Subject: Small antenna robots for a college laboratory

Hello,

We equip the robotics laboratory of one technical college. It needs a small differential-drive robot chassis with antenna sensors, to teach capacitive sensing and to run in tabletop contests. We expect to order ten a year.

The contest class allows 907 g ready to run. To fit the storage bays, keep it within 300 x 300 mm and 220 mm high. It should reach at least 0.65 m/s, turn on the spot and run for 0.9 hours on a charge. It must notice a robot-sized opponent 200 mm away on any side, and find a table's edge in time to stop on the table, forwards or in reverse.

Students are rough. An antenna must take 18 N sideways at its tip, and the middle of the frame must take a hand leaning on it with 100 N. Robots get held against walls at full drive, in rooms up to 35 °C, and nothing may burn. One hand switch must cut all power.

Some things are fixed by what the laboratory owns:
- Loose AAA nickel-metal-hydride cells, 1.2 V and 750 mAh, changed without tools.
- Sensor boards of 30.5 x 24.1 mm, with two No. 4 screws 25.4 mm apart.
- A sensor processor board of 61 x 33 mm, with four No. 4 screws on 50.8 x 25.4 mm.
- A 5 V controller module with 24 pins at 2.54 mm pitch, in rows 15.24 mm apart.

New boards must interchange with these, and any board should come out from above with hand tools.

We chose you as a small workshop for sheet routing, turning and electronics. Ten a year will not carry moulds or dies, and one person should be able to build each robot at a bench.

Regards,
Laboratory projects

---

## What decides the design

Mass comes first: 907 g for cells, motors, boards and frame. Next are the antennas, which need insulating surroundings and must also survive 18 N at the tip. The 100 N hand is about thirteen times the robot's own weight. With no moulds or dies, every shape has to come from stock material or a catalogue.

## Where the wheels, cells and antennas go

| Choice | Option | Result |
|---|---|---|
| Frame | Aluminium tray, 260 mm square, 1.5 mm thick, 16 mm sides | 126 cm³, 341 g before openings, and metal all round the antennas. Rejected |
| | Flat 3 mm laminate plate, 260 mm square | 203 cm³, about 284 g, and still needs motor and antenna brackets. Rejected |
| | Laminate strips on edge over a thin part floor | About 210 g; the strips also carry motors and antennas. Chosen |
| Drive | Four driven wheels | Two more 70 g gearmotors take 780 g to 920 g. Rejected |
| | Central axle, casters at both ends | An uneven table can lift the driven wheels. Rejected |
| | Two wheels forward, two casters behind | Chosen |
| Supply | Eight cells, 9.6 V | About 8.8 V at a 12 V motor: 0.57 m/s. Too slow |
| | Twelve cells, 14.4 V | Chosen, in three holders of four |

The frame is 254 mm square inside. Three ribs divide it into a 29 mm sensor bay, an 86 mm drive bay open to the ground, an electronics bay of about 75 mm and a battery bay of about 54 mm. The axle is 52 mm ahead of centre and the casters 114 mm behind it. With the centre of mass estimated 20 mm behind centre, the tyres carry (114 - 20)/166 = 57% of the weight.

## A frame that slots together

All strips are 16 x 3 mm. They lap into each other, and tabs on the ribs and end rails locate the 1.5 mm floor and two small sensor shelves. The slots jig the frame while its epoxy cures. Closed laps are 3.3 mm wide and the others run out at a strip's end, all with 2 mm reliefs so that a round cutter leaves no corner for the mating strip to foul.

The hand presses on the middle rib. If only the side rails held it, its weakest section would be at the motor-plate laps, 9.65 mm high. There 50 N x 63 mm / 46.6 mm³ = 68 MPa, against roughly 100 MPa for phenolic laminate in bending. The relief's 1 mm radius can nearly double that at the corner. The motor plates also support this rib from below; their share must be worked out, and the rib's laps made shallower if it is too small.

## Four antennas that look both outward and down

One sensor per corner gives every side two; their reach is to be tested. Each has a rod above for opponents and a 14 mm plate 12 mm above the table for its edge. Rod and plate share one oscillator, so four boards do both jobs, unless an opponent masks the edge.

The rod is 5 x 1 mm tube with 132 mm free. At 18 N it sees 18 x 132 / 10.7 = 222 MPa; 7075-T6 yields near 500 MPa. Its steel post has a plain 4.95 mm shank, which sees 18 x 153 / 11.9 = 231 MPa where it enters the socket; cold-drawn, this steel yields near 400 MPa. The laminate socket guides that shank over 25.5 mm and insulates it from the frame.

The edge signal is small. Even a conducting table gives the plate only about 0.11 pF, beside 22 pF on the board. That moves a 1.7 MHz oscillator by about 0.5%, or 8.5 kHz.

## Traction and torque at the two wheels

| Each wheel axis | Value |
|---|---|
| Needed to slip the tyre, friction 1 | 0.57 x 7.65 N / 2 x 0.032 m = 0.070 N m |
| Gearmotor, rated / stalled | 0.07 / 0.27 N m |
| Speed | 230 rpm x π x 64 mm = 0.77 m/s |
| Shaft, where its flat starts, with a hand on the frame | 39 N x 23.5 mm / 5.1 mm³ = 180 MPa |

The tyres slip at about rated torque, so most collisions do not stall the motors. The gearhead's own bearings carry the overhung wheel; there is no outer bearing.

The tyre is a foam core with a 1 mm rubber tread. The same core in solid rubber would weigh about 110 g. With 17 mm between tyre and side rail, the wheel can slide the 13 mm that frees it from its shaft.

## Materials and processes at ten a year

| Piece | Count | Material | Process |
|---|---|---|---|
| Rails, ribs, motor plates | 9 | 3 mm phenolic laminate | Routed |
| Floor, sensor shelves, chip guard | 4 | 1.5 mm phenolic laminate | Routed |
| Rod socket | 4 | Phenolic laminate | Milled, reamed, tapped |
| Hub | 2 | Aluminium 6061-T6 | Turned, anodised |
| Tyre | 2 | Foam | Turned |
| Tread | 2 | Natural rubber | Cut from sheet, wrapped |
| Rod | 4 | Aluminium 7075-T6 tube | Sawn, faced |
| Rod post | 4 | Steel 11SMnPb30 | Turned from hexagon bar, nickel-plated |
| Edge plate | 4 | Aluminium 5052-H32 | Laser-cut |
| Circuit boards | 7 | FR4 | Etched, soldered |

Gearmotors, ball casters, cell holders, switch, lamps, fuse holder, terminal block, connectors and fasteners are bought.

## Power, stalls and wiring

Current runs from the cells through a 3.15 A slow fuse, a terminal block and the main switch to the bridge board. Two stalled motors draw about 2.7 A, so this fuse is for shorts. A resettable fuse in each motor's line deals with stalls.

Each motor has its own bridge chip. The two lie flat on opposite faces of the board, whose copper cools them, and four slots of 4 x 25 mm in the floor open below. They are as open as a 20 mm square vent, which would let a finger in. In a stall the board loses about 2 x 1.2 + 0.5 = 2.9 W. At an assumed 20 K/W that is 58 K above the air. A finger would burn there, so a slotted laminate guard stands 1.8 mm above the upper chip, on two nylon standoffs.

Battery leads are 20 AWG, motor pairs 22 AWG and sensor wires 24 AWG. Sockets of one size share one pin-out, so a wrong plug swaps corners or motors but not supply lines. Openings in the ribs pass the finished plugs, so sensor and motor leads are made up and tested on the bench.

## Building and servicing it

1. Press the caster nuts into the floor. Stand the middle and battery ribs in it, drop on the side rails, then the end rails and sensor rib. Bond in the rod sockets.
2. Turn the cured frame over. Bond in the motor plates and shelves, then fit the floor nuts and casters.
3. Turn it upright. Fit the gearmotors, driving their screws through holes in the side rails. Fit the lamps and switch. Lower in the wheels and tighten their set screws.
4. Screw the guard's standoffs to the bridge board and snap the guard on. Fit holders, boards, antennas and their leads, plugs, fuse and cells.

Cells unclip by hand and board screws face upward. An antenna lead clamped under its post, whose screw is reached from below, would tie its sensor board down. So a blade terminal stays under the post and the lead pushes onto it. The blade ends 122 - 10.5 = 111.5 mm from the centreline and the front boards at 111.25 mm, so they lift straight out. A sensor board comes away with its leads, once its plug is drawn and any tie beyond a rib is cut.

## Check against the brief

| Target | Verdict |
|---|---|
| 907 g | Estimated 780 g, plus about 40 g of wire and glue; to be weighed |
| 300 x 300 x 220 mm | Met: 268 x 265 x 192 mm, over screw heads and rods |
| 0.65 m/s | Met: 0.77 m/s at rated speed |
| Turn on the spot | Met; the rear corners sweep a 226 mm radius |
| 0.9 h | Not shown: 0.75 Ah / 0.8 A = 0.94 h rests on an estimated current, and cells emptied in an hour give less than their rated charge; little reserve for old cells. To be tested; if short, the speed must be capped nearer 0.65 m/s |
| Opponent at 200 mm | To be tested |
| Stop at an edge, forwards | Missed while an opponent can mask the edge, as told below. At a clear edge, to be tested: the plates lead the axle by 70 mm; from 0.77 m/s, a 20 ms scan and braking at 5.5 m/s² use 69 mm. The cells' 14.4 V, less 0.8 V of losses, can drive the motors to about 0.87 m/s, so the controller's program must cap the speed at 0.77 m/s |
| Stop at an edge, reversing | Missed while an opponent can mask the edge. At a clear edge, to be tested: the plates lead the casters by only 8 mm, where full speed would need 69 mm. So the controller's program, with no encoders to go by, must hold reverse to 0.15 m/s, which uses 3 mm for the scan and 150² / (2 x 5500) = 2 mm for braking |
| 18 N at an antenna tip | Rod and post met; bonded socket to be tested |
| 100 N on the frame | Shaft holds: 180 MPa, where even mild steel yields near 235 MPa. Rib not shown until the motor plates' share is known; bonds, motor plates, gearhead bearings and foam to be tested |
| Held at full drive, 35 °C | About 103 °C estimated at the chips, taking the air around the board as 45 °C; to be tested. That burns a finger, so a slotted guard covers the chips above the board and the floor has only narrow slots below them. The test must be run with the guard fitted, as it may hold heat, and must also read the board's copper beside it. That copper lies open and draws off the chips' heat, so it may come near theirs; if it can burn a finger, the guard must be widened to cover it. The motors, rated at 0.35 A, may each draw nearly 0.92 A before the resettable fuse trips, so their windings must be measured too |
| One switch | Met: cuts drives and logic |
| Laboratory's cells, boards, module | Met in size, screw holes and pin rows |
| Cells without tools | Met; one battery lead crosses the middle holder and is moved aside by hand |
| Boards out from above | Met: each antenna lead has a push-on joint, so that its board comes away with the post left in place. The joint's effect on the oscillator is to be tested |
| Ten a year, no moulds or dies, one builder | No moulds or dies: met. One-person build: to be tested |

Two weak spots remain. Pressing on the front rail lifts the tail at 7.65 N x 72 / 78 = 7 N, as the axle lies forward. This stays open: a skid under that rail, just clear of the table, must be added, or the laboratory asked whether it can do without. And because rod and plate share an oscillator, an opponent at the table's edge can mask the edge. An optical sensor beside each edge plate must therefore watch the table independently of the oscillator. To keep the running time, all four together may draw 0.75 Ah / 0.9 h - 0.8 A = 33 mA, and less if the cells give less.

The edge need is missed until these sensors are designed: their type and range over light and dark tables, their brackets, and their leads and controller inputs. The model that follows lacks them and can't be released without them.

design.py (build123d, millimetres) builds the pieces and their assembly, and ends with product, the parts list, where each made piece names the folder of its shop programs. Its other words: bodies: what moves as one, the first standing still; joins: how the copies of a body hold; joints: a tree, each at 0 in the pose drawn; holds_by: the pair that keeps a setting, or hand, or load; stops: copies that meet at the end of a range; couples: gears, screws, belts and cables; rolls: how it runs on the floor; cables: drawn only; order: each copy with the way it comes from, and how far; show: about six seconds of the product at work; slack: loose by nature, but captive; along: threaded on before the wire is fixed; in_place: wound, tied or threaded where it sits; yearly: how many are made in a year; spec: the ratings, loads, sizes and flows of such a product; drives: what moves each axis; unit: two parts of one bought reducer or screw. Part 1 of 2:

FILE: design.py
import math

from build123d import *


INSIDE = 254
STRIP_T = 3
STRIP_H = 16
HORN = 4  # the end rails stand this far past the side rails
LAP_PLAY = 0.3  # bond line in the laps
RUN_LAP = 6  # deep, in a strip that runs on and is bent there; the strip that ends in it gives up the rest
LAP_LEAD = 0.5  # lead-in on laps and tabs
TAB_W = 12
RELIEF_D = 2  # the router's relief in the corners of laps, tabs and slots
RELIEF_IN = 0.65
SENSOR_RIB_Y = 96.5
MIDDLE_RIB_Y = 7.5
BATTERY_RIB_Y = -71
MOTOR_PLATE_X = 66.5
FLOOR_T = 1.5
FLOOR_LIP = 1
FLOOR_NOSE = 3  # ahead of the middle rib, round its slots
PLATE_GAP = (5, 14)  # lets a motor plate up through the floor's nose
FLOOR_CORNER = 2
SHELF_W = 34
SHELF_X = 96  # the tabs lie here too
M3_CLEAR = 3.4
WASHER_T = 0.5
NO4_CLEAR = 3.2  # No. 4-40 screw
DRIVER_HOLE = 5  # in the side rails, in line with the motor screws
SENSOR_WAY_X = 54
SENSOR_WAY = (11, 5.5)  # passes a JST PH plug of 4 ways, 9.9 x 4.5
BATTERY_WAY_X = 96
MOTOR_WAY_X = 24
MOTOR_WAY = (6.5, 8.5)  # passes a JST XH plug of 2 ways, 5.75 x 7.4
WAY_RISE = 1.5  # the sensor wires pass this far above the middle of a rib
LAP = STRIP_T + LAP_PLAY
RAIL_AT = (INSIDE + STRIP_T) / 2
OUTSIDE = INSIDE + 2 * STRIP_T

# Wheels
TYRE_D = 64
TYRE_W = 35
TYRE_EDGE = 1
TREAD_T = 1
TREAD_SEAM = 0.6
SEAM_ANGLES = (103, 250)  # from +y toward +z, left and right
TYRE_X = 75
TYRE_BORE = 16
TYRE_BORE_L = 30.5
GLUE_PLAY = 0.1
HUB_BOSS_D = 12
HUB_BOSS_L = 5
HUB_FLANGE_D = 18
HUB_FLANGE_T = 1
HUB_DRUM_D = TYRE_BORE - GLUE_PLAY
HUB_DRUM_L = 30
HUB_HOLLOW_D = 12
HUB_HOLLOW_L = 20
HUB_CHAMFER = 0.5
LEAD_IN = 0.3
SET_SCREW_Z = 3  # from the hub's inner end
SET_SCREW_L = 4
SET_SCREW_ANGLES = (0, 90)
WHEEL_CLOCK = 135  # both set screws look upward
HUB_L = HUB_BOSS_L + HUB_FLANGE_T + HUB_DRUM_L
HUB_X = TYRE_X - HUB_FLANGE_T - HUB_BOSS_L
CORE_D = TYRE_D - 2 * TREAD_T
TREAD_W = TYRE_W - 2 * TYRE_EDGE
AXLE_Y = (SENSOR_RIB_Y + MIDDLE_RIB_Y) / 2
AXLE_Z = TYRE_D / 2
TRACK = 2 * TYRE_X + TYRE_W
DECK_Z = AXLE_Z - STRIP_H / 2
UNDER_Z = DECK_Z - FLOOR_T

GEARHEAD_D = 27
GEARHEAD_L = 14
GEARHEAD_FRONT = 3.5
GEARHEAD_BACK = 1.5
GEARHEAD_WALL = 1
GEARHEAD_SEAM = 0.6  # between its front plate and its shell
MIDDLE_PLATE = (-10.3, -8.8)  # carries the inner end of the output shaft
JOURNAL_D = 3
MOTOR_BOSS_D = 7
MOTOR_BOSS_L = 2.5
MOTOR_PILOT_D = 7.2
MOTOR_HOLES = 17
MOTOR_SINK_D = 6.8  # ISO 10642 M3
SHAFT_D = 4
SHAFT_PLAY = 0.04
SHAFT_L = 17
SHAFT_FLAT = 1.5  # from the axis
CAN_D = 24.4
CAN_L = 24
CAN_WALL = 0.8
CAP_L = 4
TAG_Y = 8.5
TAG_L = 3
SPINDLE_D = 2
COMMUTATOR_D = 5
ARMATURE_D = 15.6
GEAR_PIN_D = 1.5
STAGES = ((0.3, 10, 30), (0.3, 9, 30), (0.4, 8, 24))  # module, pinion and wheel
GEAR_LEVELS = (-12.3, -10.5, -6.8, -3.7)  # the planes between the stages
MOTOR_X = MOTOR_PLATE_X - STRIP_T / 2
MOTOR_L = GEARHEAD_L + CAN_L + CAP_L
SPANS = [m * (a + b) / 2 for m, a, b in STAGES]
PIN_ANGLE = math.acos((SPANS[0] ** 2 + SPANS[2] ** 2 - SPANS[1] ** 2) / (2 * SPANS[0] * SPANS[2]))
GEAR_PINS = ((SPANS[0], 0), (SPANS[2] * math.cos(PIN_ANGLE), SPANS[2] * math.sin(PIN_ANGLE)))

# Antennas: a rod above each corner looks for opponents, and a plate below it for the edge of the table
ROD_D = 5  # drawn tube 5 x 1
ROD_WALL = 1
ROD_L = 144
ROD_EDGE = 0.3
ROD_SEAT = 12  # the rod stands this deep in its post
POST_AF = 6.35  # 1/4 inch hexagon bar
POST_L = 20
POST_BORE = 5.1
POST_MOUTH = 0.2
SHANK_D = 4.95  # plain, so that the socket's bore takes the bending
SHANK_SHORT = 0.5  # of the plate, so that the screw clamps terminal, socket and plate
SHANK_THREAD = 7  # M3
SHANK_CORE = 9
SOCKET_BORE = 5  # H7
SOCKET_L = 14
SOCKET_W = 10
SOCKET_H = 9
SOCKET_CORNER = 1
SOCKET_BOSS_D = 8
SOCKET_BOSS_L = 17
SOCKET_BOSS_CHAMFER = 0.5
SOCKET_WAY = 8.3  # in the floor
SOCKET_SCREW_X = 6  # from the rod's axis
SOCKET_Z = 30.5
PLATE_D = 14
PLATE_T = 1.5
PLATE_HOLE = 3.2
LUG_D = 8
LUG_HOLE = 5.3  # M5
LUG_T = 0.8
LUG_STEP = 4.2  # lifts the blade clear of the rod socket
LUG_BLADE = (2.8, 10.5)  # across, and its tip from the rod's axis, just short of the front sensor boards
LUG_MOUTH = 5.4
LUG_SOCKET_D = 3.4
LUG_BARREL = 13
LUG_REACH = 18
LUG_SLEEVE_D = 4.2
LUG_RISE = 2.2
ROD_AT = (INSIDE - SOCKET_W) / 2
LUG_Z = SOCKET_Z + SOCKET_H
ROD_Z = LUG_Z + LUG_T + POST_L - ROD_SEAT
SHANK_L = LUG_T + SOCKET_H + SOCKET_BOSS_L - SHANK_SHORT
PLATE_Z = SOCKET_Z - SOCKET_BOSS_L - PLATE_T
CORNERS = ((-1, 1), (1, 1), (-1, -1), (1, -1))

CASTER_AT = (96, -114)
CASTER_BALL = 19
CASTER_BODY_D = 22
CASTER_HEX_H = 5
CASTER_STUD = (4, 5)  # M4 and its length
CASTER_ANCHOR = (7, 2)  # the stud's head, moulded into the cup
CASTERS = [(s * CASTER_AT[0], CASTER_AT[1]) for s in (-1, 1)]

# Broaching nuts in the floor: thread, hole, body and its height
FLOOR_NUT = (3, 4.2, 5.6, 1.5)
CASTER_NUT = (4, 6.4, 8.7, 2)
NUT_SHANK = 1.4
NUT_BITE = 0.06  # the knurl is drawn as a plain press fit

# Cells and holders: IEC R03 (AAA)
CELL_D = 10.3
CELL_L = 44.3
CELL_PITCH = 11.8
CRADLE_D = 10.6
HOLDER_L = 53
HOLDER_W = 49
HOLDER_H = 13
HOLDER_BASE = 2.2
HOLDER_END = 1.5
HOLDER_PITCH = 63.5
HOLDER_Y = -101.5
HOLDER_HOLE = (14, CELL_PITCH / 2)
CONTACT_T = 0.8
RIVET_HEAD = 0.5
RIVET_SINK = 0.8  # the live heads lie below the face of the wall
HOLDER_LUG = 2
BOOT_D = 6
BOOT_L = 3.4
BOOT_NECK = 5  # from the lug's axis up the wire
CELL_Z = HOLDER_BASE + CELL_D / 2
SPRING_L = HOLDER_L - 2 * HOLDER_END - 2 * CONTACT_T - CELL_L
HOLDERS = ((-HOLDER_PITCH, 0), (0, 180), (HOLDER_PITCH, 180))  # x, turn

# Boards, on nylon standoffs that snap into floor and shelves, with No. 4-40 screws from above
BOARD_T = 1.6
STANDOFF_H = 4.8
STANDOFF_AF = 6.35
STANDOFF_THREAD = 4
STANDOFF_BARB = (3.9, 2.5)  # across and long
NO4_D = 2.85
NO4_PITCH = 0.635
BOARD_SCREW_L = 4.8
SENSOR_SIZE = (30.5, 24.1)
SENSOR_HOLES = ((-12.7, 0), (12.7, 0))
SENSOR_PAD_ROW = (0, -9.5)
SENSOR_PADS = [((k - 1.5) * 4.2, SENSOR_PAD_ROW[1]) for k in range(4)]
ANTENNA_PAD = (3, 9.5)
SHELF_Y = (SENSOR_RIB_Y + RAIL_AT) / 2
POCKET_AT = (112.5, -97)
SENSORS = ((-SHELF_X, SHELF_Y, 0), (SHELF_X, SHELF_Y, 0), (-POCKET_AT[0], POCKET_AT[1], 90), (POCKET_AT[0], POCKET_AT[1], -90))  # x, y, turn
PROCESSOR_SIZE = (33, 61)
PROCESSOR_GRID = (25.4, 50.8)
PROCESSOR_AT = (-62, -34)
CARRIER_SIZE = (40, 52)
CARRIER_GRID = (32, 44)
CARRIER_AT = (-103, -40)
BRIDGE_SIZE = (78, 58)
BRIDGE_GRID = (70, 50)
BRIDGE_AT = (84.5, -38)
CHIP_AT = (14, 0)  # on the board: the screw through the tabs of both bridge chips, which lie flat
CHIP_BODY = (6.9, 16, 3)
CHIP_TAB = (12.9, 0.6)
CHIP_TAB_CORNER = 1
CHIP_HOLE = (9.9, 3.2)  # from the body's foot, and across
CHIP_PITCH = 2.54
CHIP_ROW = 12.2  # from the screw to the pins
CHIP_LEAD = (0.6, 0.5, 1.8)  # wide, thick, and its top above the board
CHIP_TAIL = 0.8  # beyond the board
CHIP_PINS = [(3 - k) * CHIP_PITCH for k in range(7)]
CHIP_VENT = (4, 25)  # slots in the floor, let air to the lower chip and keep fingers out
CHIP_VENT_ROW = [(k - 1.5) * 7 for k in range(4)]
CHIP_VENT_X = 3.5  # from the screw to the middle of the row
GUARD_SIZE = (47, 24)  # over the upper chip, slotted too
GUARD_VENT = (4, 16)
GUARD_X = 15.5  # on the board
GUARD_HOLES = [(-19.5, 0), (19.5, 0)]
PLATED_D = 1
FIELD_PITCH = 5.08  # plated holes that join the cooling copper of both faces
FIELD_X = 5.9
FIELD_COLUMNS = ((3, 5), (3, 5), (3, 5), (1, 5), (3, 4), (1, 3))  # first and last row, each way from the middle
FIELD_HOLES = [(FIELD_X + i * FIELD_PITCH, s * (row - 0.5) * FIELD_PITCH) for i, (first, last) in enumerate(FIELD_COLUMNS) for row in range(first, last + 1) for s in (-1, 1)]
MODULE_AT = (0, 1)  # 24-pin DIP, rows 15.24 apart
MODULE_ROWS = 15.24
MODULE_PITCH = 2.54
MODULE_SOCKET_H = 4.3
BOARD_Z = DECK_Z + STANDOFF_H
PARTS_Z = BOARD_Z + BOARD_T
GUARD_Z = PARTS_Z + STANDOFF_H

# Plugs and sockets: pitch, length beyond the end pins, width, socket's height, mated height
JST_PH = (2.0, 1.95, 4.5, 6, 8)  # 30 to 24 AWG
JST_XH = (2.5, 2.45, 5.75, 7, 9.8)  # 28 to 22 AWG
JST_VH = (3.96, 2.9, 9.7, 9.7, 16.5)  # 22 to 18 AWG; only the battery has it
VH_HOLES = ((-1.98, 0.35, 1.7), (1.98, 0.35, 1.7), (-3.48, 3.75, 1.45))  # its pins and its peg: place and diameter
SOCKET_WALL = 0.6
SOCKET_FLOOR = 1.5
CONTACT_GRIP = 0.04  # by which plugs, pins and blades are tight
PORTS = {  # board, series, ways, place on the board, turn; sockets of one size have one pin-out
    "sensor 0": (PROCESSOR_AT, JST_PH, 4, (12.7, 16.5), 90),
    "sensor 1": (PROCESSOR_AT, JST_PH, 4, (12.7, 5.5), 90),
    "sensor 2": (PROCESSOR_AT, JST_PH, 4, (12.7, -16.5), 90),
    "sensor 3": (PROCESSOR_AT, JST_PH, 4, (12.7, -5.5), 90),
    "controller": (PROCESSOR_AT, JST_PH, 6, (-12.7, 13.5), 90),
    "processor": (CARRIER_AT, JST_PH, 6, (-15, 10), 90),
    "lamps": (CARRIER_AT, JST_PH, 8, (-15, -8), 90),
    "bridge": (CARRIER_AT, JST_PH, 7, (15, -7), 90),
    "control": (BRIDGE_AT, JST_PH, 7, (-34.5, 0), 90),
    "battery": (BRIDGE_AT, JST_VH, 2, (-5.5, 23), 0),
    "left motor": (BRIDGE_AT, JST_XH, 2, (-25, 23), 0),
    "right motor": (BRIDGE_AT, JST_XH, 2, (-15.5, 23), 0),
}

# Lamps and main switch in the middle rib
PANEL_PITCH = 16.5
LAMP_X = [(k - 2) * PANEL_PITCH for k in range(4)]
SWITCH_X = 2 * PANEL_PITCH
LAMP_HOLE = 5.2  # 5 mm LED
LAMP_SLEEVE_L = 8
SWITCH_HOLE = 6.2  # M6 x 0.75 bush
SWITCH_BODY = (8, 13, 10)
SWITCH_FRAME = 1
SWITCH_BUSH_L = 6.5
SWITCH_PIVOT = 2.5
SWITCH_THROW = 12  # each way
SWITCH_LUG_PITCH = 4.7
SWITCH_LUG_L = 4
PANEL_Y = MIDDLE_RIB_Y - STRIP_T / 2

# Fuse and terminal block
FUSE_AT = (-7.5, -57)
FUSE_SIZE = (5.2, 20)  # IEC 60127-2, 5 x 20
FUSE_BORE = 5.6
FUSE_SEAT = 3  # above the floor
FUSE_BARREL = (12, 20)
FUSE_FOOT_D = 14
FUSE_EAR = 14.5
FUSE_EAR_W = 8
FUSE_EAR_T = 2.5
FUSE_SPOUT = (3.6, 8)  # across, and from the axis
FUSE_INLET_Z = 16
FUSE_CAP = (11.5, 5)
FUSE_CAP_FLUTES = 12
FUSE_CAP_THREAD = (9, 1, 4.5)  # M9 x 1 and its length
BLOCK_AT = (23, -46)
BLOCK_POLES = 12
BLOCK_POLE = (7, 18, 9)
BLOCK_TOWER = (6.4, 13)
BLOCK_SCREW_PITCH = 9
BLOCK_SCREW_Z = 10.8
BLOCK_WEB = 2.5
ENTRY_D = 3.4
ENTRY_Z = 5  # of the wires above the floor

# Wires
FINE_D = 1  # 28 AWG
SIGNAL_D = 1.4  # 24 AWG
LEAD_D = 1.6  # 22 AWG
POWER_D = 1.9  # 20 AWG
FINE_TIE_BORE = 3
TIE_BORE = 3.5
LOOM_TIE_BORE = 5.1

UP = (Align.CENTER, Align.CENTER, Align.MIN)
DOWN = (Align.CENTER, Align.CENTER, Align.MAX)


def grid(size):
    return [(sx * size[0] / 2, sy * size[1] / 2) for sx, sy in CORNERS]


def placed(x, y, turn, points):
    c, s = math.cos(math.radians(turn)), math.sin(math.radians(turn))
    return [(round(x + u * c - v * s, 3), round(y + u * s + v * c, 3)) for u, v in points]


SENSOR_POSTS = [p for s in SENSORS for p in placed(*s, SENSOR_HOLES)]
BOARD_POSTS = SENSOR_POSTS + placed(*PROCESSOR_AT, 0, grid(PROCESSOR_GRID)) + placed(*CARRIER_AT, 0, grid(CARRIER_GRID)) + placed(*BRIDGE_AT, 0, grid(BRIDGE_GRID))
GUARD_POSTS = placed(BRIDGE_AT[0] + GUARD_X, BRIDGE_AT[1], 0, GUARD_HOLES)
HOLDER_SCREWS = [p for x, turn in HOLDERS for p in placed(x, HOLDER_Y, turn, [HOLDER_HOLE, (-HOLDER_HOLE[0], -HOLDER_HOLE[1])])]
POWER_SCREWS = [(FUSE_AT[0] - FUSE_EAR, FUSE_AT[1]), BLOCK_AT]

# Each strip lies flat. Laps from its top and bottom edge are given as {along: depth}, and tabs on the bottom edge by their place along it;
# holes as (along, above the middle, diameter), and wire ways, whose edges are broken by hand, as (along, above the middle, width, height)
ENDS, TABS, PLATES = (-RAIL_AT, RAIL_AT), (-SHELF_X, SHELF_X), (-MOTOR_PLATE_X, MOTOR_PLATE_X)
END_LAP = STRIP_H - RUN_LAP
CORNER_LAPS, RIB_LAPS, PLATE_LAPS = dict.fromkeys(ENDS, STRIP_H / 2), dict.fromkeys(ENDS, END_LAP), dict.fromkeys(PLATES, RUN_LAP)
SENSOR_WAYS = [(s * SENSOR_WAY_X, WAY_RISE, *SENSOR_WAY) for s in (-1, 1)]


def outline(length, top=(), bottom=(), tabs=(), holes=(), ways=()):
    return length, dict(top), dict(bottom), tabs, holes, ways


STRIPS = {
    "side rail": outline(OUTSIDE, top={**CORNER_LAPS, SENSOR_RIB_Y: RUN_LAP}, bottom={BATTERY_RIB_Y: RUN_LAP, MIDDLE_RIB_Y: RUN_LAP},
                         holes=[(AXLE_Y + s * MOTOR_HOLES / 2, 0, DRIVER_HOLE) for s in (-1, 1)]),
    "end rail": outline(OUTSIDE + 2 * HORN, bottom=CORNER_LAPS, tabs=TABS, holes=[(s * (ROD_AT - SOCKET_SCREW_X), SOCKET_Z + SOCKET_H / 2 - AXLE_Z, M3_CLEAR) for s in (-1, 1)]),
    "sensor rib": outline(OUTSIDE, bottom={**RIB_LAPS, **PLATE_LAPS}, tabs=TABS, ways=SENSOR_WAYS),
    "middle rib": outline(OUTSIDE, top=RIB_LAPS, bottom=PLATE_LAPS, tabs=TABS, holes=[(x, 0, LAMP_HOLE) for x in LAMP_X] + [(SWITCH_X, 0, SWITCH_HOLE)],
                          ways=SENSOR_WAYS + [(s * MOTOR_WAY_X, 0, *MOTOR_WAY) for s in (-1, 1)]),
    "battery rib": outline(OUTSIDE, top=RIB_LAPS, tabs=TABS, ways=[(s * BATTERY_WAY_X, WAY_RISE, *SENSOR_WAY) for s in (-1, 1)]),
    "motor plate": outline(SENSOR_RIB_Y - MIDDLE_RIB_Y + STRIP_T, top={MIDDLE_RIB_Y - AXLE_Y: END_LAP, SENSOR_RIB_Y - AXLE_Y: END_LAP},
                           holes=[(0, 0, MOTOR_PILOT_D)] + [(s * MOTOR_HOLES / 2, 0, M3_CLEAR) for s in (-1, 1)]),
}
SLOT, NOTCH = (TAB_W + LAP_PLAY, LAP), (TAB_W + LAP_PLAY, 2 * LAP)  # for a tab; a notch runs out at the panel's edge
FLOOR_FRONT = MIDDLE_RIB_Y + STRIP_T / 2 + FLOOR_NOSE
FLOOR_SIZE = (OUTSIDE + 2 * FLOOR_LIP, OUTSIDE / 2 + FLOOR_LIP + FLOOR_FRONT)
FLOOR_Y = FLOOR_FRONT - FLOOR_SIZE[1] / 2
FLOOR_HOLES = [(x, y - FLOOR_Y, d) for d, some in (
    (NO4_CLEAR, [p for p in BOARD_POSTS if p[1] < 0]), (FLOOR_NUT[1], HOLDER_SCREWS + POWER_SCREWS), (CASTER_NUT[1], CASTERS), (SOCKET_WAY, [(s * ROD_AT, -ROD_AT) for s in (-1, 1)])) for x, y in some]
FLOOR_SLOTS = [(x, y - FLOOR_Y, *size) for x in TABS for y, size in ((MIDDLE_RIB_Y, SLOT), (BATTERY_RIB_Y, SLOT), (-RAIL_AT - LAP / 2, NOTCH))]
FLOOR_WAYS = [(x, FLOOR_FRONT - FLOOR_Y, *PLATE_GAP) for x in PLATES] + [(BRIDGE_AT[0] + CHIP_AT[0] + CHIP_VENT_X + x, BRIDGE_AT[1] + CHIP_AT[1] - FLOOR_Y, *CHIP_VENT) for x in CHIP_VENT_ROW]
SHELF_SIZE = (SHELF_W, RAIL_AT - SENSOR_RIB_Y + STRIP_T)
SHELF_HOLES = [(x, y, NO4_CLEAR) for x, y in SENSOR_HOLES]
SHELF_SLOTS = [(0, s * (RAIL_AT - SHELF_Y + LAP / 2), *NOTCH) for s in (-1, 1)]
SHELF_CORNER = 1


# Made pieces

def strip(name, countersunk=()):
    length, top_laps, bottom_laps, tabs, holes, ways = STRIPS[name]
    with BuildPart() as part:
        with BuildSketch() as sketch:
            Rectangle(length, STRIP_H)
            for side, laps in ((1, top_laps), (-1, bottom_laps)):
                for x, depth in laps.items():
                    with Locations((x, side * STRIP_H / 2)):
                        Rectangle(LAP, 2 * depth, mode=Mode.SUBTRACT)
                    chamfer([v for v in sketch.vertices() if abs(v.X - x) < LAP and abs(v.Y - side * STRIP_H / 2) < 1e-6], LAP_LEAD)
                    with Locations([(x + s * (LAP / 2 - RELIEF_IN), side * (STRIP_H / 2 - depth + RELIEF_IN)) for s in (-1, 1) if abs(x + s * LAP / 2) < length / 2]):
                        Circle(RELIEF_D / 2, mode=Mode.SUBTRACT)
            for x in tabs:
                with Locations((x, -STRIP_H / 2)):
                    Rectangle(TAB_W, 2 * FLOOR_T)
                    with GridLocations(TAB_W + RELIEF_D, 0, 2, 1):
                        Circle(RELIEF_D / 2, mode=Mode.SUBTRACT)
            if tabs:
                chamfer(sketch.vertices().group_by(Axis.Y)[0], LAP_LEAD)
            for x, y, w, h in ways:
                with Locations((x, y)):
                    RectangleRounded(w, h, RELIEF_D / 2, mode=Mode.SUBTRACT)
        extrude(amount=STRIP_T)
        for x, y, d in holes:
            with Locations((x, y, STRIP_T)):
                if d in countersunk:
                    CounterSinkHole(d / 2, MOTOR_SINK_D / 2, counter_sink_angle=90)
                else:
                    Hole(d / 2)
    return part.part


def make_side_rail():
    return strip("side rail")


def make_end_rail():
    return strip("end rail")


def make_sensor_rib():
    return strip("sensor rib")


def make_middle_rib():
    return strip("middle rib")


def make_battery_rib():
    return strip("battery rib")


def make_motor_plate():
    return strip("motor plate", countersunk=(M3_CLEAR,))


def panel(size, corner, thickness, holes, slots=(), ways=()):
    with BuildPart() as part:
        with BuildSketch():
            RectangleRounded(*size, corner)
            for x, y, w, h in slots:
                with Locations((x, y)):
                    Rectangle(w, h, mode=Mode.SUBTRACT)
                    with GridLocations(w - RELIEF_D, h, 2, 2):
                        Circle(RELIEF_D / 2, mode=Mode.SUBTRACT)
            for x, y, w, h in ways:
                with Locations((x, y)):
                    RectangleRounded(w, h, RELIEF_D / 2, mode=Mode.SUBTRACT)
        extrude(amount=thickness)
        for x, y, d in holes:
            with Locations((x, y, thickness)):
                Hole(d / 2)
    return part.part


def make_floor():
    return panel(FLOOR_SIZE, FLOOR_CORNER, FLOOR_T, FLOOR_HOLES, FLOOR_SLOTS, FLOOR_WAYS)


def make_sensor_shelf():
    return panel(SHELF_SIZE, SHELF_CORNER, FLOOR_T, SHELF_HOLES, SHELF_SLOTS)


BOARD_CORNER = 1


def make_sensor_board():
    return panel(SENSOR_SIZE, BOARD_CORNER, BOARD_T, [(x, y, NO4_CLEAR) for x, y in SENSOR_HOLES])


def make_processor_board():
    return panel(PROCESSOR_SIZE, BOARD_CORNER, BOARD_T, [(x, y, NO4_CLEAR) for x, y in grid(PROCESSOR_GRID)])


def make_carrier_board():
    return panel(CARRIER_SIZE, BOARD_CORNER, BOARD_T, [(x, y, NO4_CLEAR) for x, y in grid(CARRIER_GRID)])


def make_bridge_board():
    u, v = PORTS["battery"][3]
    pin_holes = [(CHIP_AT[0] + s * CHIP_ROW, CHIP_AT[1] + y) for y in CHIP_PINS for s in (-1, 1)]
    return panel(BRIDGE_SIZE, BOARD_CORNER, BOARD_T, [(x, y, NO4_CLEAR) for x, y in grid(BRIDGE_GRID)] + [(x, y, PLATED_D) for x, y in FIELD_HOLES + pin_holes]
                 + [(*CHIP_AT, CHIP_HOLE[1])] + [(GUARD_X + x, y, NO4_CLEAR) for x, y in GUARD_HOLES] + [(u + x, v + y, d) for x, y, d in VH_HOLES])


def make_chip_guard():
    return panel(GUARD_SIZE, BOARD_CORNER, FLOOR_T, [(x, y, NO4_CLEAR) for x, y in GUARD_HOLES], ways=[(x, 0, *GUARD_VENT) for x in CHIP_VENT_ROW])


def rims(part, radius, *heights):
    """The circular edges of that radius about the z axis at those heights."""
    return [e for e in part.edges().filter_by(GeomType.CIRCLE) if abs(e.radius - radius) < 1e-6 and any(abs(e.arc_center.Z - z) < 1e-6 for z in heights)]


def make_hub():
    with BuildPart() as part:
        Cylinder(HUB_BOSS_D / 2, HUB_BOSS_L, align=UP)
        with Locations((0, 0, HUB_BOSS_L)):
            Cylinder(HUB_FLANGE_D / 2, HUB_FLANGE_T, align=UP)
        with Locations((0, 0, HUB_L)):
            Cylinder(HUB_DRUM_D / 2, HUB_DRUM_L, align=DOWN)
            CounterBoreHole(SHAFT_D / 2, HUB_HOLLOW_D / 2, HUB_HOLLOW_L)
        chamfer(rims(part, HUB_DRUM_D / 2, HUB_L), HUB_CHAMFER)
        chamfer(rims(part, HUB_BOSS_D / 2, 0) + rims(part, SHAFT_D / 2, 0), LEAD_IN)
        for angle in SET_SCREW_ANGLES:  # M3
            with BuildSketch(Plane.YZ.rotated((0, 0, angle))):
                with Locations((0, SET_SCREW_Z)):
                    Circle(1.5)
            extrude(amount=HUB_BOSS_D, mode=Mode.SUBTRACT)
    return part.part


def make_tyre():
    with BuildPart() as part:
        Cylinder(CORE_D / 2, TYRE_W, align=UP)
        fillet(rims(part, CORE_D / 2, 0, TYRE_W), TYRE_EDGE)
        with Locations(Rot(180, 0, 0)):
            Hole(TYRE_BORE / 2, TYRE_BORE_L)
    return part.part


TREAD_WRAP = 360 - math.degrees(TREAD_SEAM / (TYRE_D / 2))


def make_tread():
    """A rubber strip wrapped once round the tyre, from +x on."""
    with BuildPart() as part:
        with BuildSketch(Plane.XZ):
            with Locations((CORE_D / 2, 0)):
                Rectangle(TREAD_T, TREAD_W, align=(Align.MIN, Align.CENTER))
        revolve(axis=Axis.Z, revolution_arc=TREAD_WRAP)
    return part.part


def make_rod():
    with BuildPart() as part:
        with BuildSketch():
            Circle(ROD_D / 2)
            Circle(ROD_D / 2 - ROD_WALL, mode=Mode.SUBTRACT)
        extrude(amount=ROD_L)
        chamfer(rims(part, ROD_D / 2, 0, ROD_L), ROD_EDGE)
    return part.part


def make_rod_post():
    with BuildPart() as part:
        with BuildSketch():
            RegularPolygon(POST_AF / 2, 6, major_radius=False)
        extrude(amount=POST_L)
        with Locations((0, 0, POST_L)):
            Hole(POST_BORE / 2, ROD_SEAT)
        chamfer(rims(part, POST_BORE / 2, POST_L), POST_MOUTH)
        Cylinder(SHANK_D / 2, SHANK_L, align=DOWN)
        chamfer(rims(part, SHANK_D / 2, -SHANK_L), LEAD_IN)
        with Locations(Location((0, 0, -SHANK_L), (180, 0, 0))):  # M3 and its core hole
            CounterBoreHole(1.25, 1.5, SHANK_THREAD, depth=SHANK_CORE)
    return part.part


def make_edge_plate():
    return ring(PLATE_D, PLATE_HOLE, PLATE_T)


def make_rod_socket():
    with BuildPart() as part:
        with BuildSketch():
            with Locations(((SOCKET_L - SOCKET_W) / 2, 0)):
                RectangleRounded(SOCKET_L, SOCKET_W, SOCKET_CORNER)
        extrude(amount=SOCKET_H)
        Cylinder(SOCKET_BOSS_D / 2, SOCKET_BOSS_L, align=DOWN)
        chamfer(rims(part, SOCKET_BOSS_D / 2, -SOCKET_BOSS_L), SOCKET_BOSS_CHAMFER)
        with Locations((0, 0, SOCKET_H)):
            CounterSinkHole(SOCKET_BORE / 2, SOCKET_BORE / 2 + LEAD_IN, counter_sink_angle=90)
        with BuildSketch(Plane.XZ):  # M3
            with Locations((SOCKET_SCREW_X, SOCKET_H / 2)):
                Circle(1.5)
        extrude(amount=SOCKET_W, both=True, mode=Mode.SUBTRACT)
    return part.part


# Bought: the gearmotor, with its mounting face at z = 0 and its shaft along +z

def pitch_d(stage, wheel):  # the gears are drawn as their pitch cylinders
    return STAGES[stage][0] * STAGES[stage][1 + wheel] - 0.1


def make_gearhead():
    with BuildPart() as part:
        Cylinder(GEARHEAD_D / 2, GEARHEAD_L, align=DOWN)
        chamfer(part.edges().filter_by(GeomType.CIRCLE), 0.5)
        with Locations((0, 0, -GEARHEAD_FRONT)):
            Cylinder(GEARHEAD_D / 2 - GEARHEAD_WALL, GEARHEAD_L - GEARHEAD_FRONT - GEARHEAD_BACK, align=DOWN, mode=Mode.SUBTRACT)
        with BuildSketch(Plane.XZ):
            with Locations((GEARHEAD_D / 2, -GEARHEAD_FRONT)):
                Rectangle(GEARHEAD_SEAM, GEARHEAD_SEAM)
        revolve(axis=Axis.Z, mode=Mode.SUBTRACT)
        Hole(MOTOR_BOSS_D / 2)
        with BuildSketch(Plane.XY.offset(MIDDLE_PLATE[0])):
            Circle(GEARHEAD_D / 2 - GEARHEAD_WALL)
            Circle(JOURNAL_D / 2, mode=Mode.SUBTRACT)
            with Locations(GEAR_PINS):
                Circle(pitch_d(1, 0) / 2 + 0.5, mode=Mode.SUBTRACT)
        extrude(amount=MIDDLE_PLATE[1] - MIDDLE_PLATE[0])
        with Locations(GEAR_PINS):
            Cylinder(GEAR_PIN_D / 2, GEARHEAD_L, align=DOWN)
        with Locations((0, -MOTOR_HOLES / 2), (0, MOTOR_HOLES / 2)):
            Hole(1.5, GEARHEAD_FRONT)
    return part.part


def make_output_bush():
    with BuildPart() as part:
        with Locations((0, 0, -GEARHEAD_FRONT)):
            Cylinder(MOTOR_BOSS_D / 2, GEARHEAD_FRONT + MOTOR_BOSS_L, align=UP)
        chamfer(rims(part, MOTOR_BOSS_D / 2, MOTOR_BOSS_L), LEAD_IN)
        Hole(SHAFT_D / 2)
    return part.part


def make_output_shaft():
    collar = HUB_X - MOTOR_X
    with BuildPart() as part:
        with Locations((0, 0, GEAR_LEVELS[2] + 0.2)):
            Cylinder((SHAFT_D - SHAFT_PLAY) / 2, SHAFT_L - GEAR_LEVELS[2] - 0.2, align=UP)
            Cylinder(pitch_d(2, 1) / 2, GEAR_LEVELS[3] - GEAR_LEVELS[2] - 0.2, align=UP)
            Cylinder((JOURNAL_D - SHAFT_PLAY) / 2, GEAR_LEVELS[2] + 0.2 - MIDDLE_PLATE[0], align=DOWN)
        with Locations((0, 0, collar)):
            Cylinder(3, collar - MOTOR_BOSS_L - 0.1, align=DOWN)
        chamfer(rims(part, (SHAFT_D - SHAFT_PLAY) / 2, SHAFT_L), LEAD_IN)
        with Locations((SHAFT_FLAT, 0, collar)):
            Box(SHAFT_D, SHAFT_D, SHAFT_L, align=(Align.MIN, Align.CENTER, Align.MIN), mode=Mode.SUBTRACT)
    return part.part


def cluster(stage):
    with BuildPart() as part:
        with Locations((0, 0, GEAR_LEVELS[0])):
            Cylinder(1.1, GEAR_LEVELS[3] - GEAR_LEVELS[0], align=UP)
        with Locations((0, 0, GEAR_LEVELS[stage + 1])):
            Cylinder(pitch_d(stage, 1) / 2, 1.8, align=DOWN)
            Cylinder(pitch_d(stage + 1, 0) / 2, GEAR_LEVELS[stage + 2] - GEAR_LEVELS[stage + 1], align=UP)
        Hole(GEAR_PIN_D / 2 + 0.03)
    return part.part


def make_first_cluster():
    return cluster(0)


def make_second_cluster():
    return cluster(1)


def make_motor_can():
    with BuildPart() as part:
        with Locations((0, 0, -GEARHEAD_L)):
            Cylinder(CAN_D / 2, CAN_L, align=DOWN)
            fillet(rims(part, CAN_D / 2, -GEARHEAD_L), 1)
            Cylinder(MOTOR_BOSS_D / 2, GEARHEAD_BACK, align=UP)
        with Locations((0, 0, -GEARHEAD_L - 1)):
            Cylinder(CAN_D / 2 - CAN_WALL, CAN_L, align=DOWN, mode=Mode.SUBTRACT)
        Hole(SPINDLE_D / 2 + 0.02, MOTOR_L)
    return part.part


def make_magnet():
    with BuildPart() as part:
        with BuildSketch(Plane.XZ):
            with Locations((ARMATURE_D / 2 + 0.4, -GEARHEAD_L - 3)):
                Rectangle(CAN_D / 2 - CAN_WALL - ARMATURE_D / 2 - 0.4, 15, align=(Align.MIN, Align.MAX))
        revolve(axis=Axis.Z, revolution_arc=130)
    return part.part


def make_armature():
    with BuildPart() as part:
        with BuildSketch(Plane.XY.offset(-GEARHEAD_L - 4.5)):
            Circle(ARMATURE_D / 2)
            Circle(ARMATURE_D / 2 - 1.3, mode=Mode.SUBTRACT)
            with PolarLocations(ARMATURE_D / 2, 3, start_angle=60):
                Rectangle(4, 2, mode=Mode.SUBTRACT)
            with PolarLocations(3.5, 3):
                Rectangle(7, 2.6)
        extrude(amount=-12)
        with Locations((0, 0, -GEARHEAD_L - 10.5)):  # windings
            with PolarLocations(3.7, 3):
                Box(3.4, 6, 16)
        with Locations((0, 0, GEAR_LEVELS[1])):
            Cylinder(SPINDLE_D / 2, MOTOR_L + GEAR_LEVELS[1] + 0.2, align=DOWN)
            Cylinder(pitch_d(0, 0) / 2, 1.8, align=DOWN)
        with Locations((0, 0, -GEARHEAD_L - 1.1)):
            Cylinder(COMMUTATOR_D / 2, MOTOR_L - GEARHEAD_L - 3.2, align=DOWN)
    return part.part


def make_end_cap():
    with BuildPart() as part:
        with Locations((0, 0, -MOTOR_L)):
            Cylinder(CAN_D / 2, CAP_L, align=UP)
            chamfer(rims(part, CAN_D / 2, -MOTOR_L), 0.6)
            Cylinder(3.2, 1.5, align=DOWN)
        with Locations((0, 0, 2 - MOTOR_L)):
            Cylinder(CAN_D / 2 - 1.5, CAP_L, align=UP, mode=Mode.SUBTRACT)
            Hole(SPINDLE_D / 2 + 0.02, 2.5)
    return part.part


def make_brush():
    with BuildPart() as part:
        with Locations((0, COMMUTATOR_D / 2 + 0.02, 2 - MOTOR_L)):
            Box(2.5, TAG_Y - COMMUTATOR_D / 2, 3, align=(Align.CENTER, Align.MIN, Align.MIN))
    return part.part


def make_motor_tag():
    with BuildPart() as part:
        with Locations((0, TAG_Y, -MOTOR_L)):
            Box(2.4, 0.4, TAG_L, align=DOWN)
    return part.part


def make_motor_capacitor():
    with BuildPart() as part:
        with Locations((0, 0, -3.2)):
            Cylinder(3.2, 2.4, rotation=(0, 90, 0))
        fillet(part.edges().filter_by(GeomType.CIRCLE), 1)
        with Locations((0, 0, -0.6)):
            Cylinder(0.3, 2 * TAG_Y - 0.4, rotation=(90, 0, 0))
    return part.part


# Bought: ball caster, with the face that bears on the floor panel at z = 0

def make_caster_cup():
    with BuildPart() as part:
        Cylinder(CASTER_BODY_D / 2, UNDER_Z - CASTER_BALL / 2 + 3.5, align=DOWN)
        fillet(part.edges().sort_by(Axis.Z)[0], 1)
        with BuildSketch():
            RegularPolygon(CASTER_BODY_D / 2 + 0.5, 6, major_radius=False)
        extrude(amount=-CASTER_HEX_H)
        with Locations((0, 0, CASTER_BALL / 2 - UNDER_Z)):
            Sphere(CASTER_BALL / 2 + 0.05, mode=Mode.SUBTRACT)
        Cylinder(CASTER_ANCHOR[0] / 2, CASTER_ANCHOR[1], align=DOWN, mode=Mode.SUBTRACT)
    return part.part


def make_caster_stud():
    with BuildPart() as part:
        Cylinder(CASTER_ANCHOR[0] / 2, CASTER_ANCHOR[1], align=DOWN)
        Cylinder(CASTER_STUD[0] / 2, CASTER_STUD[1], align=UP)
        chamfer(rims(part, CASTER_STUD[0] / 2, CASTER_STUD[1]), LEAD_IN)
    return part.part


def make_caster_ball():
    with BuildPart() as part:
        Sphere(CASTER_BALL / 2)
    return part.part


# Bought: cells and holders; the cells lie along x. The straps that join a holder's contacts in series are left out

CELL_ROWS = [((1.5 - k) * CELL_PITCH, 1 - 2 * (k % 2)) for k in range(4)]  # y, and the end at which plus lies


def make_cell_holder():
    with BuildPart() as part:
        Box(HOLDER_L, HOLDER_W, HOLDER_H, align=UP)
        fillet(part.edges().filter_by(Axis.Z), 1)
        with Locations((0, 0, HOLDER_BASE)):
            Box(HOLDER_L - 2 * HOLDER_END, HOLDER_W - 2, HOLDER_H, align=UP, mode=Mode.SUBTRACT)
        with Locations((0, 0, CELL_Z)):
            Box(HOLDER_L - 2 * HOLDER_END, HOLDER_W, HOLDER_H, align=UP, mode=Mode.SUBTRACT)
        with BuildSketch(Plane.YZ):  # the cradle's fingers reach past the cells' middle
            Rectangle(HOLDER_W, CELL_Z + 2.5, align=(Align.CENTER, Align.MIN))
            with Locations([(y, HOLDER_BASE + CRADLE_D / 2) for y, _ in CELL_ROWS]):
                Circle(CRADLE_D / 2, mode=Mode.SUBTRACT)
        extrude(amount=8, both=True)
        with Locations([(s * (HOLDER_L - HOLDER_END) / 2, y, CELL_Z) for y, _ in CELL_ROWS for s in (-1, 1)]):
            Cylinder(1, HOLDER_END, rotation=(0, 90, 0), mode=Mode.SUBTRACT)
        with Locations([(s * HOLDER_L / 2, y, CELL_Z) for y, _ in CELL_ROWS for s in (-1, 1)]):
            Cylinder(1.7, 2 * RIVET_SINK, rotation=(0, 90, 0), mode=Mode.SUBTRACT)
        with Locations([(s * HOLDER_HOLE[0], s * HOLDER_HOLE[1], HOLDER_BASE - 0.1) for s in (-1, 1)]):
            CounterSinkHole(M3_CLEAR / 2, MOTOR_SINK_D / 2, counter_sink_angle=90)
    return part.part


def make_cell_contact():
    with BuildPart() as part:
        Cylinder(2.5, CONTACT_T, align=UP)
        Cylinder(1, HOLDER_END - RIVET_SINK, align=DOWN)
        with Locations((0, 0, RIVET_SINK - HOLDER_END)):
            Cylinder(1.6, RIVET_HEAD, align=DOWN)
    return part.part


def make_cell_spring():
    # a conical coil, 8 long when free, whose first turn grips the contact; drawn as its envelope at the fitted length
    with BuildPart() as part:
        with BuildSketch(Plane.XZ):
            Polygon((2.5, -CONTACT_T), (3, -CONTACT_T), (3, 0), (2, SPRING_L), (1.5, SPRING_L), (2.2, 0), (2.5, 0), align=None)
        revolve(axis=Axis.Z)
    return part.part


def make_holder_lug():
    with BuildPart() as part:
        Cylinder(1.6, RIVET_SINK - RIVET_HEAD, align=DOWN)
        Cylinder(2.3, RIVET_HEAD, align=UP)
        Box(0.5, 2, HOLDER_LUG, align=UP)
    return part.part


def make_lug_boot():
    """Covers a lug and its solder joint; the wire leaves along +x."""
    with BuildPart() as part:
        Cylinder(BOOT_D / 2, BOOT_L, align=UP)
        fillet(rims(part, BOOT_D / 2, BOOT_L), 0.8)
        with BuildSketch(Plane.YZ):
            with Locations((0, HOLDER_LUG - 0.5)):
                Circle(POWER_D / 2 + 0.5)
        extrude(amount=BOOT_NECK)
        with BuildSketch(Plane.YZ):
            with Locations((0, HOLDER_LUG - 0.5)):
                Circle(POWER_D / 2)
        extrude(amount=BOOT_NECK, mode=Mode.SUBTRACT)
        Cylinder(2.3, HOLDER_LUG + 0.5, align=UP, mode=Mode.SUBTRACT)
    return part.part


def make_cell():
    with BuildPart() as part:
        Cylinder(CELL_D / 2, CELL_L - 1.2, align=UP)
        chamfer(part.edges().filter_by(GeomType.CIRCLE), 0.4)
        Cylinder(1.85, CELL_L, align=UP)
    return part.part


# Bought: electrical parts

def make_module_socket():
    with BuildPart() as part:
        Box(MODULE_ROWS + 2.54, 12 * MODULE_PITCH, MODULE_SOCKET_H, align=UP)
        Box(MODULE_ROWS - 4, 10 * MODULE_PITCH, MODULE_SOCKET_H, align=UP, mode=Mode.SUBTRACT)
        with Locations((0, 0, MODULE_SOCKET_H)):
            with GridLocations(MODULE_ROWS, MODULE_PITCH, 2, 12):
                Box(0.5, 0.5, 3, align=DOWN, mode=Mode.SUBTRACT)
    return part.part


def make_controller_module():
    with BuildPart() as part:
        with Locations((0, 0, 2)):
            Box(MODULE_ROWS + 1.6, 12 * MODULE_PITCH + 0.6, BOARD_T, align=UP)
        with Locations((0, 0, -2.8)):
            with GridLocations(MODULE_ROWS, MODULE_PITCH, 2, 12):
                Box(0.5 + CONTACT_GRIP, 0.5 + CONTACT_GRIP, 7, align=UP)
        with GridLocations(MODULE_ROWS, 0, 2, 1):
            Box(1.6, 12 * MODULE_PITCH, 2, align=UP)
    return part.part


def make_module_processor():
    with BuildPart() as part:
        Box(10.2, 5.3, 1.8, align=UP)
    return part.part


def make_module_memory():
    with BuildPart() as part:
        Box(4.9, 5.4, 1.5, align=UP)
    return part.part


def make_module_resonator():
    with BuildPart() as part:
        Box(8, 3.2, 2, align=UP)
        fillet(part.edges().filter_by(Axis.Z), 0.8)
    return part.part


def make_module_capacitor():
    with BuildPart() as part:
        Box(2.8, 3.5, 1.9, align=UP)
    return part.part


def make_bridge_chip():
    """It lies on the board at z = 0, with the hole of its tab at the origin and its leads toward -x."""
    with BuildPart() as part:
        with Locations((-CHIP_HOLE[0], 0, CHIP_TAB[1])):
            Box(*CHIP_BODY[:2], CHIP_BODY[2] - CHIP_TAB[1], align=(Align.MIN, Align.CENTER, Align.MIN))
        chamfer(part.edges().group_by(Axis.Z)[-1], 0.4)
    return part.part


def make_bridge_tab():
    with BuildPart() as part:
        with BuildSketch() as sketch:
            with Locations((-CHIP_HOLE[0], 0)):
                Rectangle(CHIP_TAB[0], CHIP_BODY[1], align=(Align.MIN, Align.CENTER))
            chamfer(sketch.vertices().group_by(Axis.X)[-1], CHIP_TAB_CORNER)
            Circle(CHIP_HOLE[1] / 2, mode=Mode.SUBTRACT)
        extrude(amount=CHIP_TAB[1])
    return part.part


def make_bridge_lead():
    """From the body's foot, bent down through the board."""
    wide, thick, top = CHIP_LEAD
    with BuildPart() as part:
        with BuildSketch(Plane.XZ):
            with BuildLine():
                FilletPolyline((-CHIP_HOLE[0], top - thick / 2), (-CHIP_ROW, top - thick / 2), (-CHIP_ROW, -BOARD_T - CHIP_TAIL), radius=2 * thick)
            trace(line_width=thick)
        extrude(amount=wide / 2, both=True)
    return part.part


def header(series, ways):
    pitch, ends, width, high, _ = series
    length = (ways - 1) * pitch + 2 * ends
    with BuildPart() as part:
        Box(length, width, high, align=UP)
        with Locations((0, 0, SOCKET_FLOOR)):
            Box(length - 2 * SOCKET_WALL, width - 2 * SOCKET_WALL, high, align=UP, mode=Mode.SUBTRACT)
            with Locations((0, width / 2)):  # keyway
                Box(pitch, 2 * SOCKET_WALL + 0.2, high, align=UP, mode=Mode.SUBTRACT)
    return part.part


def plug(series, ways):
    pitch, ends, width, high, mated = series
    length = (ways - 1) * pitch + 2 * ends
    with BuildPart() as part:
        with Locations((0, 0, SOCKET_FLOOR)):
            Box(length - 2 * SOCKET_WALL, width - 2 * SOCKET_WALL + CONTACT_GRIP, mated - SOCKET_FLOOR, align=UP)
            chamfer(part.edges().group_by(Axis.Z)[0], LEAD_IN)
        with Locations((0, 0, mated)):
            Box(length, width, 1, align=DOWN)
            Box(pitch - 0.2, width / 2, mated - SOCKET_FLOOR - 1, align=(Align.CENTER, Align.MIN, Align.MAX))  # key
            with GridLocations(pitch, 0, ways, 1):
                Box(pitch - 0.5, pitch - 0.5, 1, align=DOWN, mode=Mode.SUBTRACT)
    return part.part


def make_sensor_socket():
    return header(JST_PH, 4)


def make_sensor_plug():
    return plug(JST_PH, 4)


def make_link_socket():
    return header(JST_PH, 6)


def make_link_plug():
    return plug(JST_PH, 6)


def make_loom_socket():
    return header(JST_PH, 8)


def make_loom_plug():
    return plug(JST_PH, 8)


def make_control_socket():
    return header(JST_PH, 7)


def make_control_plug():
    return plug(JST_PH, 7)


def make_power_socket():
    return header(JST_XH, 2)


def make_power_plug():
    return plug(JST_XH, 2)


def make_battery_socket():
    return header(JST_VH, 2)


def make_battery_plug():
    return plug(JST_VH, 2)


def make_lamp():
    with BuildPart() as part:
        Cylinder(2.9, 1, align=DOWN)
        Cylinder(2.5, 7.6, align=UP)
        fillet(rims(part, 2.5, 7.6), 2.4)
    return part.part


def make_lamp_sleeve():
    with BuildPart() as part:
        with BuildSketch(Plane.XY.offset(-1)):
            SlotOverall(4.6, 2.4)
        extrude(amount=-LAMP_SLEEVE_L)
    return part.part


def make_switch_body():
    with BuildPart() as part:
        with Locations((0, 0, -SWITCH_FRAME)):
            Box(*SWITCH_BODY[:2], SWITCH_BODY[2] - SWITCH_FRAME, align=DOWN)
        fillet(part.edges().filter_by(Axis.Z), 0.8)
        Cylinder(2, 3, align=DOWN, mode=Mode.SUBTRACT)
        with Locations((0, 0, -SWITCH_BODY[2])):
            with GridLocations(0, SWITCH_LUG_PITCH, 1, 3):
                Box(2, 0.8, SWITCH_LUG_L, align=DOWN)
    return part.part


def make_switch_bush():
    throw = math.radians(SWITCH_THROW)
    mouth = (SWITCH_BUSH_L - SWITCH_PIVOT) * math.tan(throw) + 1.3 / math.cos(throw)
    with BuildPart() as part:
        Box(*SWITCH_BODY[:2], SWITCH_FRAME, align=DOWN)
        Cylinder(2, 3, align=DOWN)
        Cylinder(3, SWITCH_BUSH_L, align=UP)
        with Locations((0, 0, SWITCH_BUSH_L)):
            Hole(mouth, SWITCH_BUSH_L - SWITCH_PIVOT)
        with Locations((0, 0, SWITCH_PIVOT)):
            Sphere(2.3, mode=Mode.SUBTRACT)
    return part.part


def make_switch_lever():
    with BuildPart() as part:
        Sphere(2.27)
        Cylinder(1.3, 9, align=UP)
        fillet(rims(part, 1.3, 9), 1.2)
    return part.part


def make_fuse_holder():
    """Upright, on a foot with one ear; the lead from the cells enters under the cap, and the fused one leaves at the foot. Its contacts are left out."""
    across_barrel, high = FUSE_BARREL
    with BuildPart() as part:
        with BuildSketch():
            Circle(FUSE_FOOT_D / 2)
            with Locations((-FUSE_EAR / 2, 0)):
                SlotCenterToCenter(FUSE_EAR, FUSE_EAR_W)
        extrude(amount=FUSE_EAR_T)
        Cylinder(across_barrel / 2, high, align=UP)
        fillet(rims(part, across_barrel / 2, high), 0.8)
        for side, z in ((-1, FUSE_INLET_Z), (1, ENTRY_Z)):
            with Locations(Location((side * FUSE_SPOUT[1], 0, z), (0, side * 90, 0))):
                Cylinder(FUSE_SPOUT[0] / 2, FUSE_SPOUT[1], align=DOWN)
                Cylinder(POWER_D / 2, FUSE_SPOUT[1] - across_barrel / 2, align=DOWN, mode=Mode.SUBTRACT)
        with Locations((0, 0, high)):
            CounterBoreHole(FUSE_BORE / 2, FUSE_CAP_THREAD[0] / 2, FUSE_CAP_THREAD[2] + 1, depth=high - FUSE_SEAT)
        with Locations((-FUSE_EAR, 0, FUSE_EAR_T)):
            Hole(M3_CLEAR / 2, FUSE_EAR_T)
    return part.part


def make_fuse_cap():
    """The face that seats on the holder is at z = 0."""
    across_cap, high = FUSE_CAP
    d, _, length = FUSE_CAP_THREAD
    with BuildPart() as part:
        Cylinder(across_cap / 2, high, align=UP)
        fillet(rims(part, across_cap / 2, high), 1.5)
        with PolarLocations(across_cap / 2 + 0.3, FUSE_CAP_FLUTES):
            Cylinder(0.8, high, align=UP, mode=Mode.SUBTRACT)
        Cylinder(d / 2, length, align=DOWN)
        chamfer(rims(part, d / 2, -length), LEAD_IN)
        with Locations((0, 0, FUSE_SEAT + FUSE_SIZE[1] - FUSE_BARREL[1])):
            Cylinder(FUSE_BORE / 2, FUSE_SIZE[1], align=DOWN, mode=Mode.SUBTRACT)
    return part.part


def make_fuse():
    across_ends, length = FUSE_SIZE
    with BuildPart() as part:
        Cylinder(across_ends / 2 - 0.2, length, align=UP)
        with Locations((0, 0, 0), (0, 0, length - 5)):
            Cylinder(across_ends / 2, 5, align=UP)
        chamfer(rims(part, across_ends / 2, 0, length), LEAD_IN)
    return part.part


BLOCK_SCREWS = grid((BLOCK_POLES, BLOCK_SCREW_PITCH))

def make_terminal_block():
    """Two poles along y on a web, each with a tower round either screw. Their brass barrels are left out."""
    wide, long, _ = BLOCK_POLE
    with BuildPart() as part:
        with GridLocations(BLOCK_POLES, 0, 2, 1):
            Box(*BLOCK_POLE, align=UP)
        fillet(part.edges().filter_by(Axis.Y), wide / 3)
        Box(BLOCK_POLES, BLOCK_SCREW_PITCH, BLOCK_WEB, align=UP)
        with Locations([(x, y, ENTRY_Z) for x, y in BLOCK_SCREWS]):
            Cylinder(BLOCK_TOWER[0] / 2, BLOCK_TOWER[1] - ENTRY_Z, align=UP)
        with Locations((0, 0, BLOCK_TOWER[1])):
            CounterBoreHole(M3_CLEAR / 2, 3.1, BLOCK_TOWER[1] - BLOCK_WEB)
            with Locations(BLOCK_SCREWS):
                CounterBoreHole(1.25, 2.4, BLOCK_TOWER[1] - BLOCK_SCREW_Z, depth=BLOCK_TOWER[1] - ENTRY_Z)
        with Locations([(x, y, ENTRY_Z) for x, y in grid((BLOCK_POLES, long))]):
            Cylinder(ENTRY_D / 2, 4, rotation=(90, 0, 0), mode=Mode.SUBTRACT)
    return part.part


def make_terminal_screw():
    return pan_screw(2.5, 4, 4.5, 2)


def make_ring_terminal():
    with BuildPart() as part:
        with BuildSketch():
            Circle(LUG_D / 2)
            Rectangle(LUG_STEP + LUG_T, LUG_BLADE[0], align=(Align.MIN, Align.CENTER))
            Circle(LUG_HOLE / 2, mode=Mode.SUBTRACT)
        extrude(amount=LUG_T)
        with Locations((LUG_STEP, 0, 0)):
            Box(LUG_T, LUG_BLADE[0], LUG_RISE + LUG_T / 2, align=(Align.MIN, Align.CENTER, Align.MIN))
        with Locations((LUG_STEP, 0, LUG_RISE)):
            Box(LUG_BLADE[1] - LUG_STEP, LUG_BLADE[0], LUG_T, align=(Align.MIN, Align.CENTER, Align.CENTER))
    return part.part


def make_lead_socket():
    """Pushes onto the blade and is pulled off by hand."""
    with BuildPart() as part:
        with BuildSketch(Plane.YZ.offset(LUG_MOUTH)):
            with Locations((0, LUG_RISE)):
                Circle(LUG_SOCKET_D / 2)
        extrude(amount=LUG_BARREL - LUG_MOUTH)
        with Locations((LUG_MOUTH, 0, LUG_RISE)):
            Box(LUG_BLADE[1] - LUG_MOUTH + 0.2, LUG_BLADE[0] + 0.1, LUG_T - CONTACT_GRIP, align=(Align.MIN, Align.CENTER, Align.CENTER), mode=Mode.SUBTRACT)
    return part.part


def make_terminal_sleeve():
    with BuildPart() as part:
        with BuildSketch(Plane.YZ.offset(8)):
            with Locations((0, LUG_RISE)):
                Circle(LUG_SLEEVE_D / 2)
                Circle(LUG_SOCKET_D / 2, mode=Mode.SUBTRACT)
        extrude(amount=LUG_REACH - 8)
    return part.part


def tie(bore):
    with BuildPart() as part:
        Cylinder(bore / 2 + 0.8, 2.5)
        with Locations((bore / 2 + 2, 0, 0)):
            Box(3.6, 4, 4)
        Hole(bore / 2)
    return part.part


def make_fine_tie():
    return tie(FINE_TIE_BORE)


def make_cable_tie():
    return tie(TIE_BORE)


def make_loom_tie():
    return tie(LOOM_TIE_BORE)


# Bought: fasteners

def pan_screw(d, length, head_d, head_h):
    with BuildPart() as part:
        Cylinder(head_d / 2, head_h, align=UP)
        fillet(rims(part, head_d / 2, head_h), head_h / 2)
        Cylinder(d / 2, length, align=DOWN)
        with Locations((0, 0, head_h)):
            for turn in (0, 90):
                Box(d, d / 4, head_h / 2, align=DOWN, rotation=(0, 0, turn), mode=Mode.SUBTRACT)
    return part.part


def make_board_screw():
    return pan_screw(NO4_D, BOARD_SCREW_L, 5.4, 2)


def make_socket_screw():
    return pan_screw(3, 10, 5.6, 2.4)


def make_block_screw():
    return pan_screw(3, 6, 5.6, 2.4)


def make_chip_screw():
    return pan_screw(3, 6, 5.6, 2.4)


def make_washer_screw():
    """M3 x 8 with a captive conical spring washer, which is drawn flat."""
    with BuildPart() as part:
        with Locations((0, 0, WASHER_T)):
            add(pan_screw(3, 8, 5.6, 2.4))
        Cylinder(3.5, WASHER_T, align=UP)
    return part.part


def sunk_screw(length):
    with BuildPart() as part:
        Cone(1.5, 3.36, 1.86, align=DOWN)
        Cylinder(1.5, length, align=DOWN)
        with BuildSketch():
            RegularPolygon(1, 6, major_radius=False)
        extrude(amount=-1.3, mode=Mode.SUBTRACT)
    return part.part


def make_motor_screw():
    return sunk_screw(6)


def make_holder_screw():
    return sunk_screw(6)


def make_set_screw():
    with BuildPart() as part:
        Cylinder(1.5, SET_SCREW_L, align=DOWN)
        chamfer(rims(part, 1.5, -SET_SCREW_L), 0.36)
        with BuildSketch():
            RegularPolygon(0.75, 6, major_radius=False)
        extrude(amount=-1.5, mode=Mode.SUBTRACT)
    return part.part


def nut(d, across, high):
    with BuildPart() as part:
        with BuildSketch():
            RegularPolygon(across / 2, 6, major_radius=False)
            Circle(d / 2, mode=Mode.SUBTRACT)
        extrude(amount=high)
    return part.part


def broaching_nut(d, hole, body, high):
    with BuildPart() as part:
        Cylinder(body / 2, high, align=UP)
        Cylinder((hole + NUT_BITE) / 2, NUT_SHANK, align=DOWN)
        chamfer(rims(part, (hole + NUT_BITE) / 2, -NUT_SHANK), LEAD_IN)
        Hole(d / 2)
    return part.part


def make_floor_nut():
    return broaching_nut(*FLOOR_NUT)


def make_caster_nut():
    return broaching_nut(*CASTER_NUT)


def make_chip_nut():
    return nut(3, 5.5, 2.4)


def make_switch_nut():
    return nut(6, 8, 2)


def ring(outside, bore, high):
    with BuildPart() as part:
        Cylinder(outside / 2, high, align=UP)
        Hole(bore / 2)
    return part.part


def make_switch_washer():
    return ring(11, 6.4, WASHER_T)
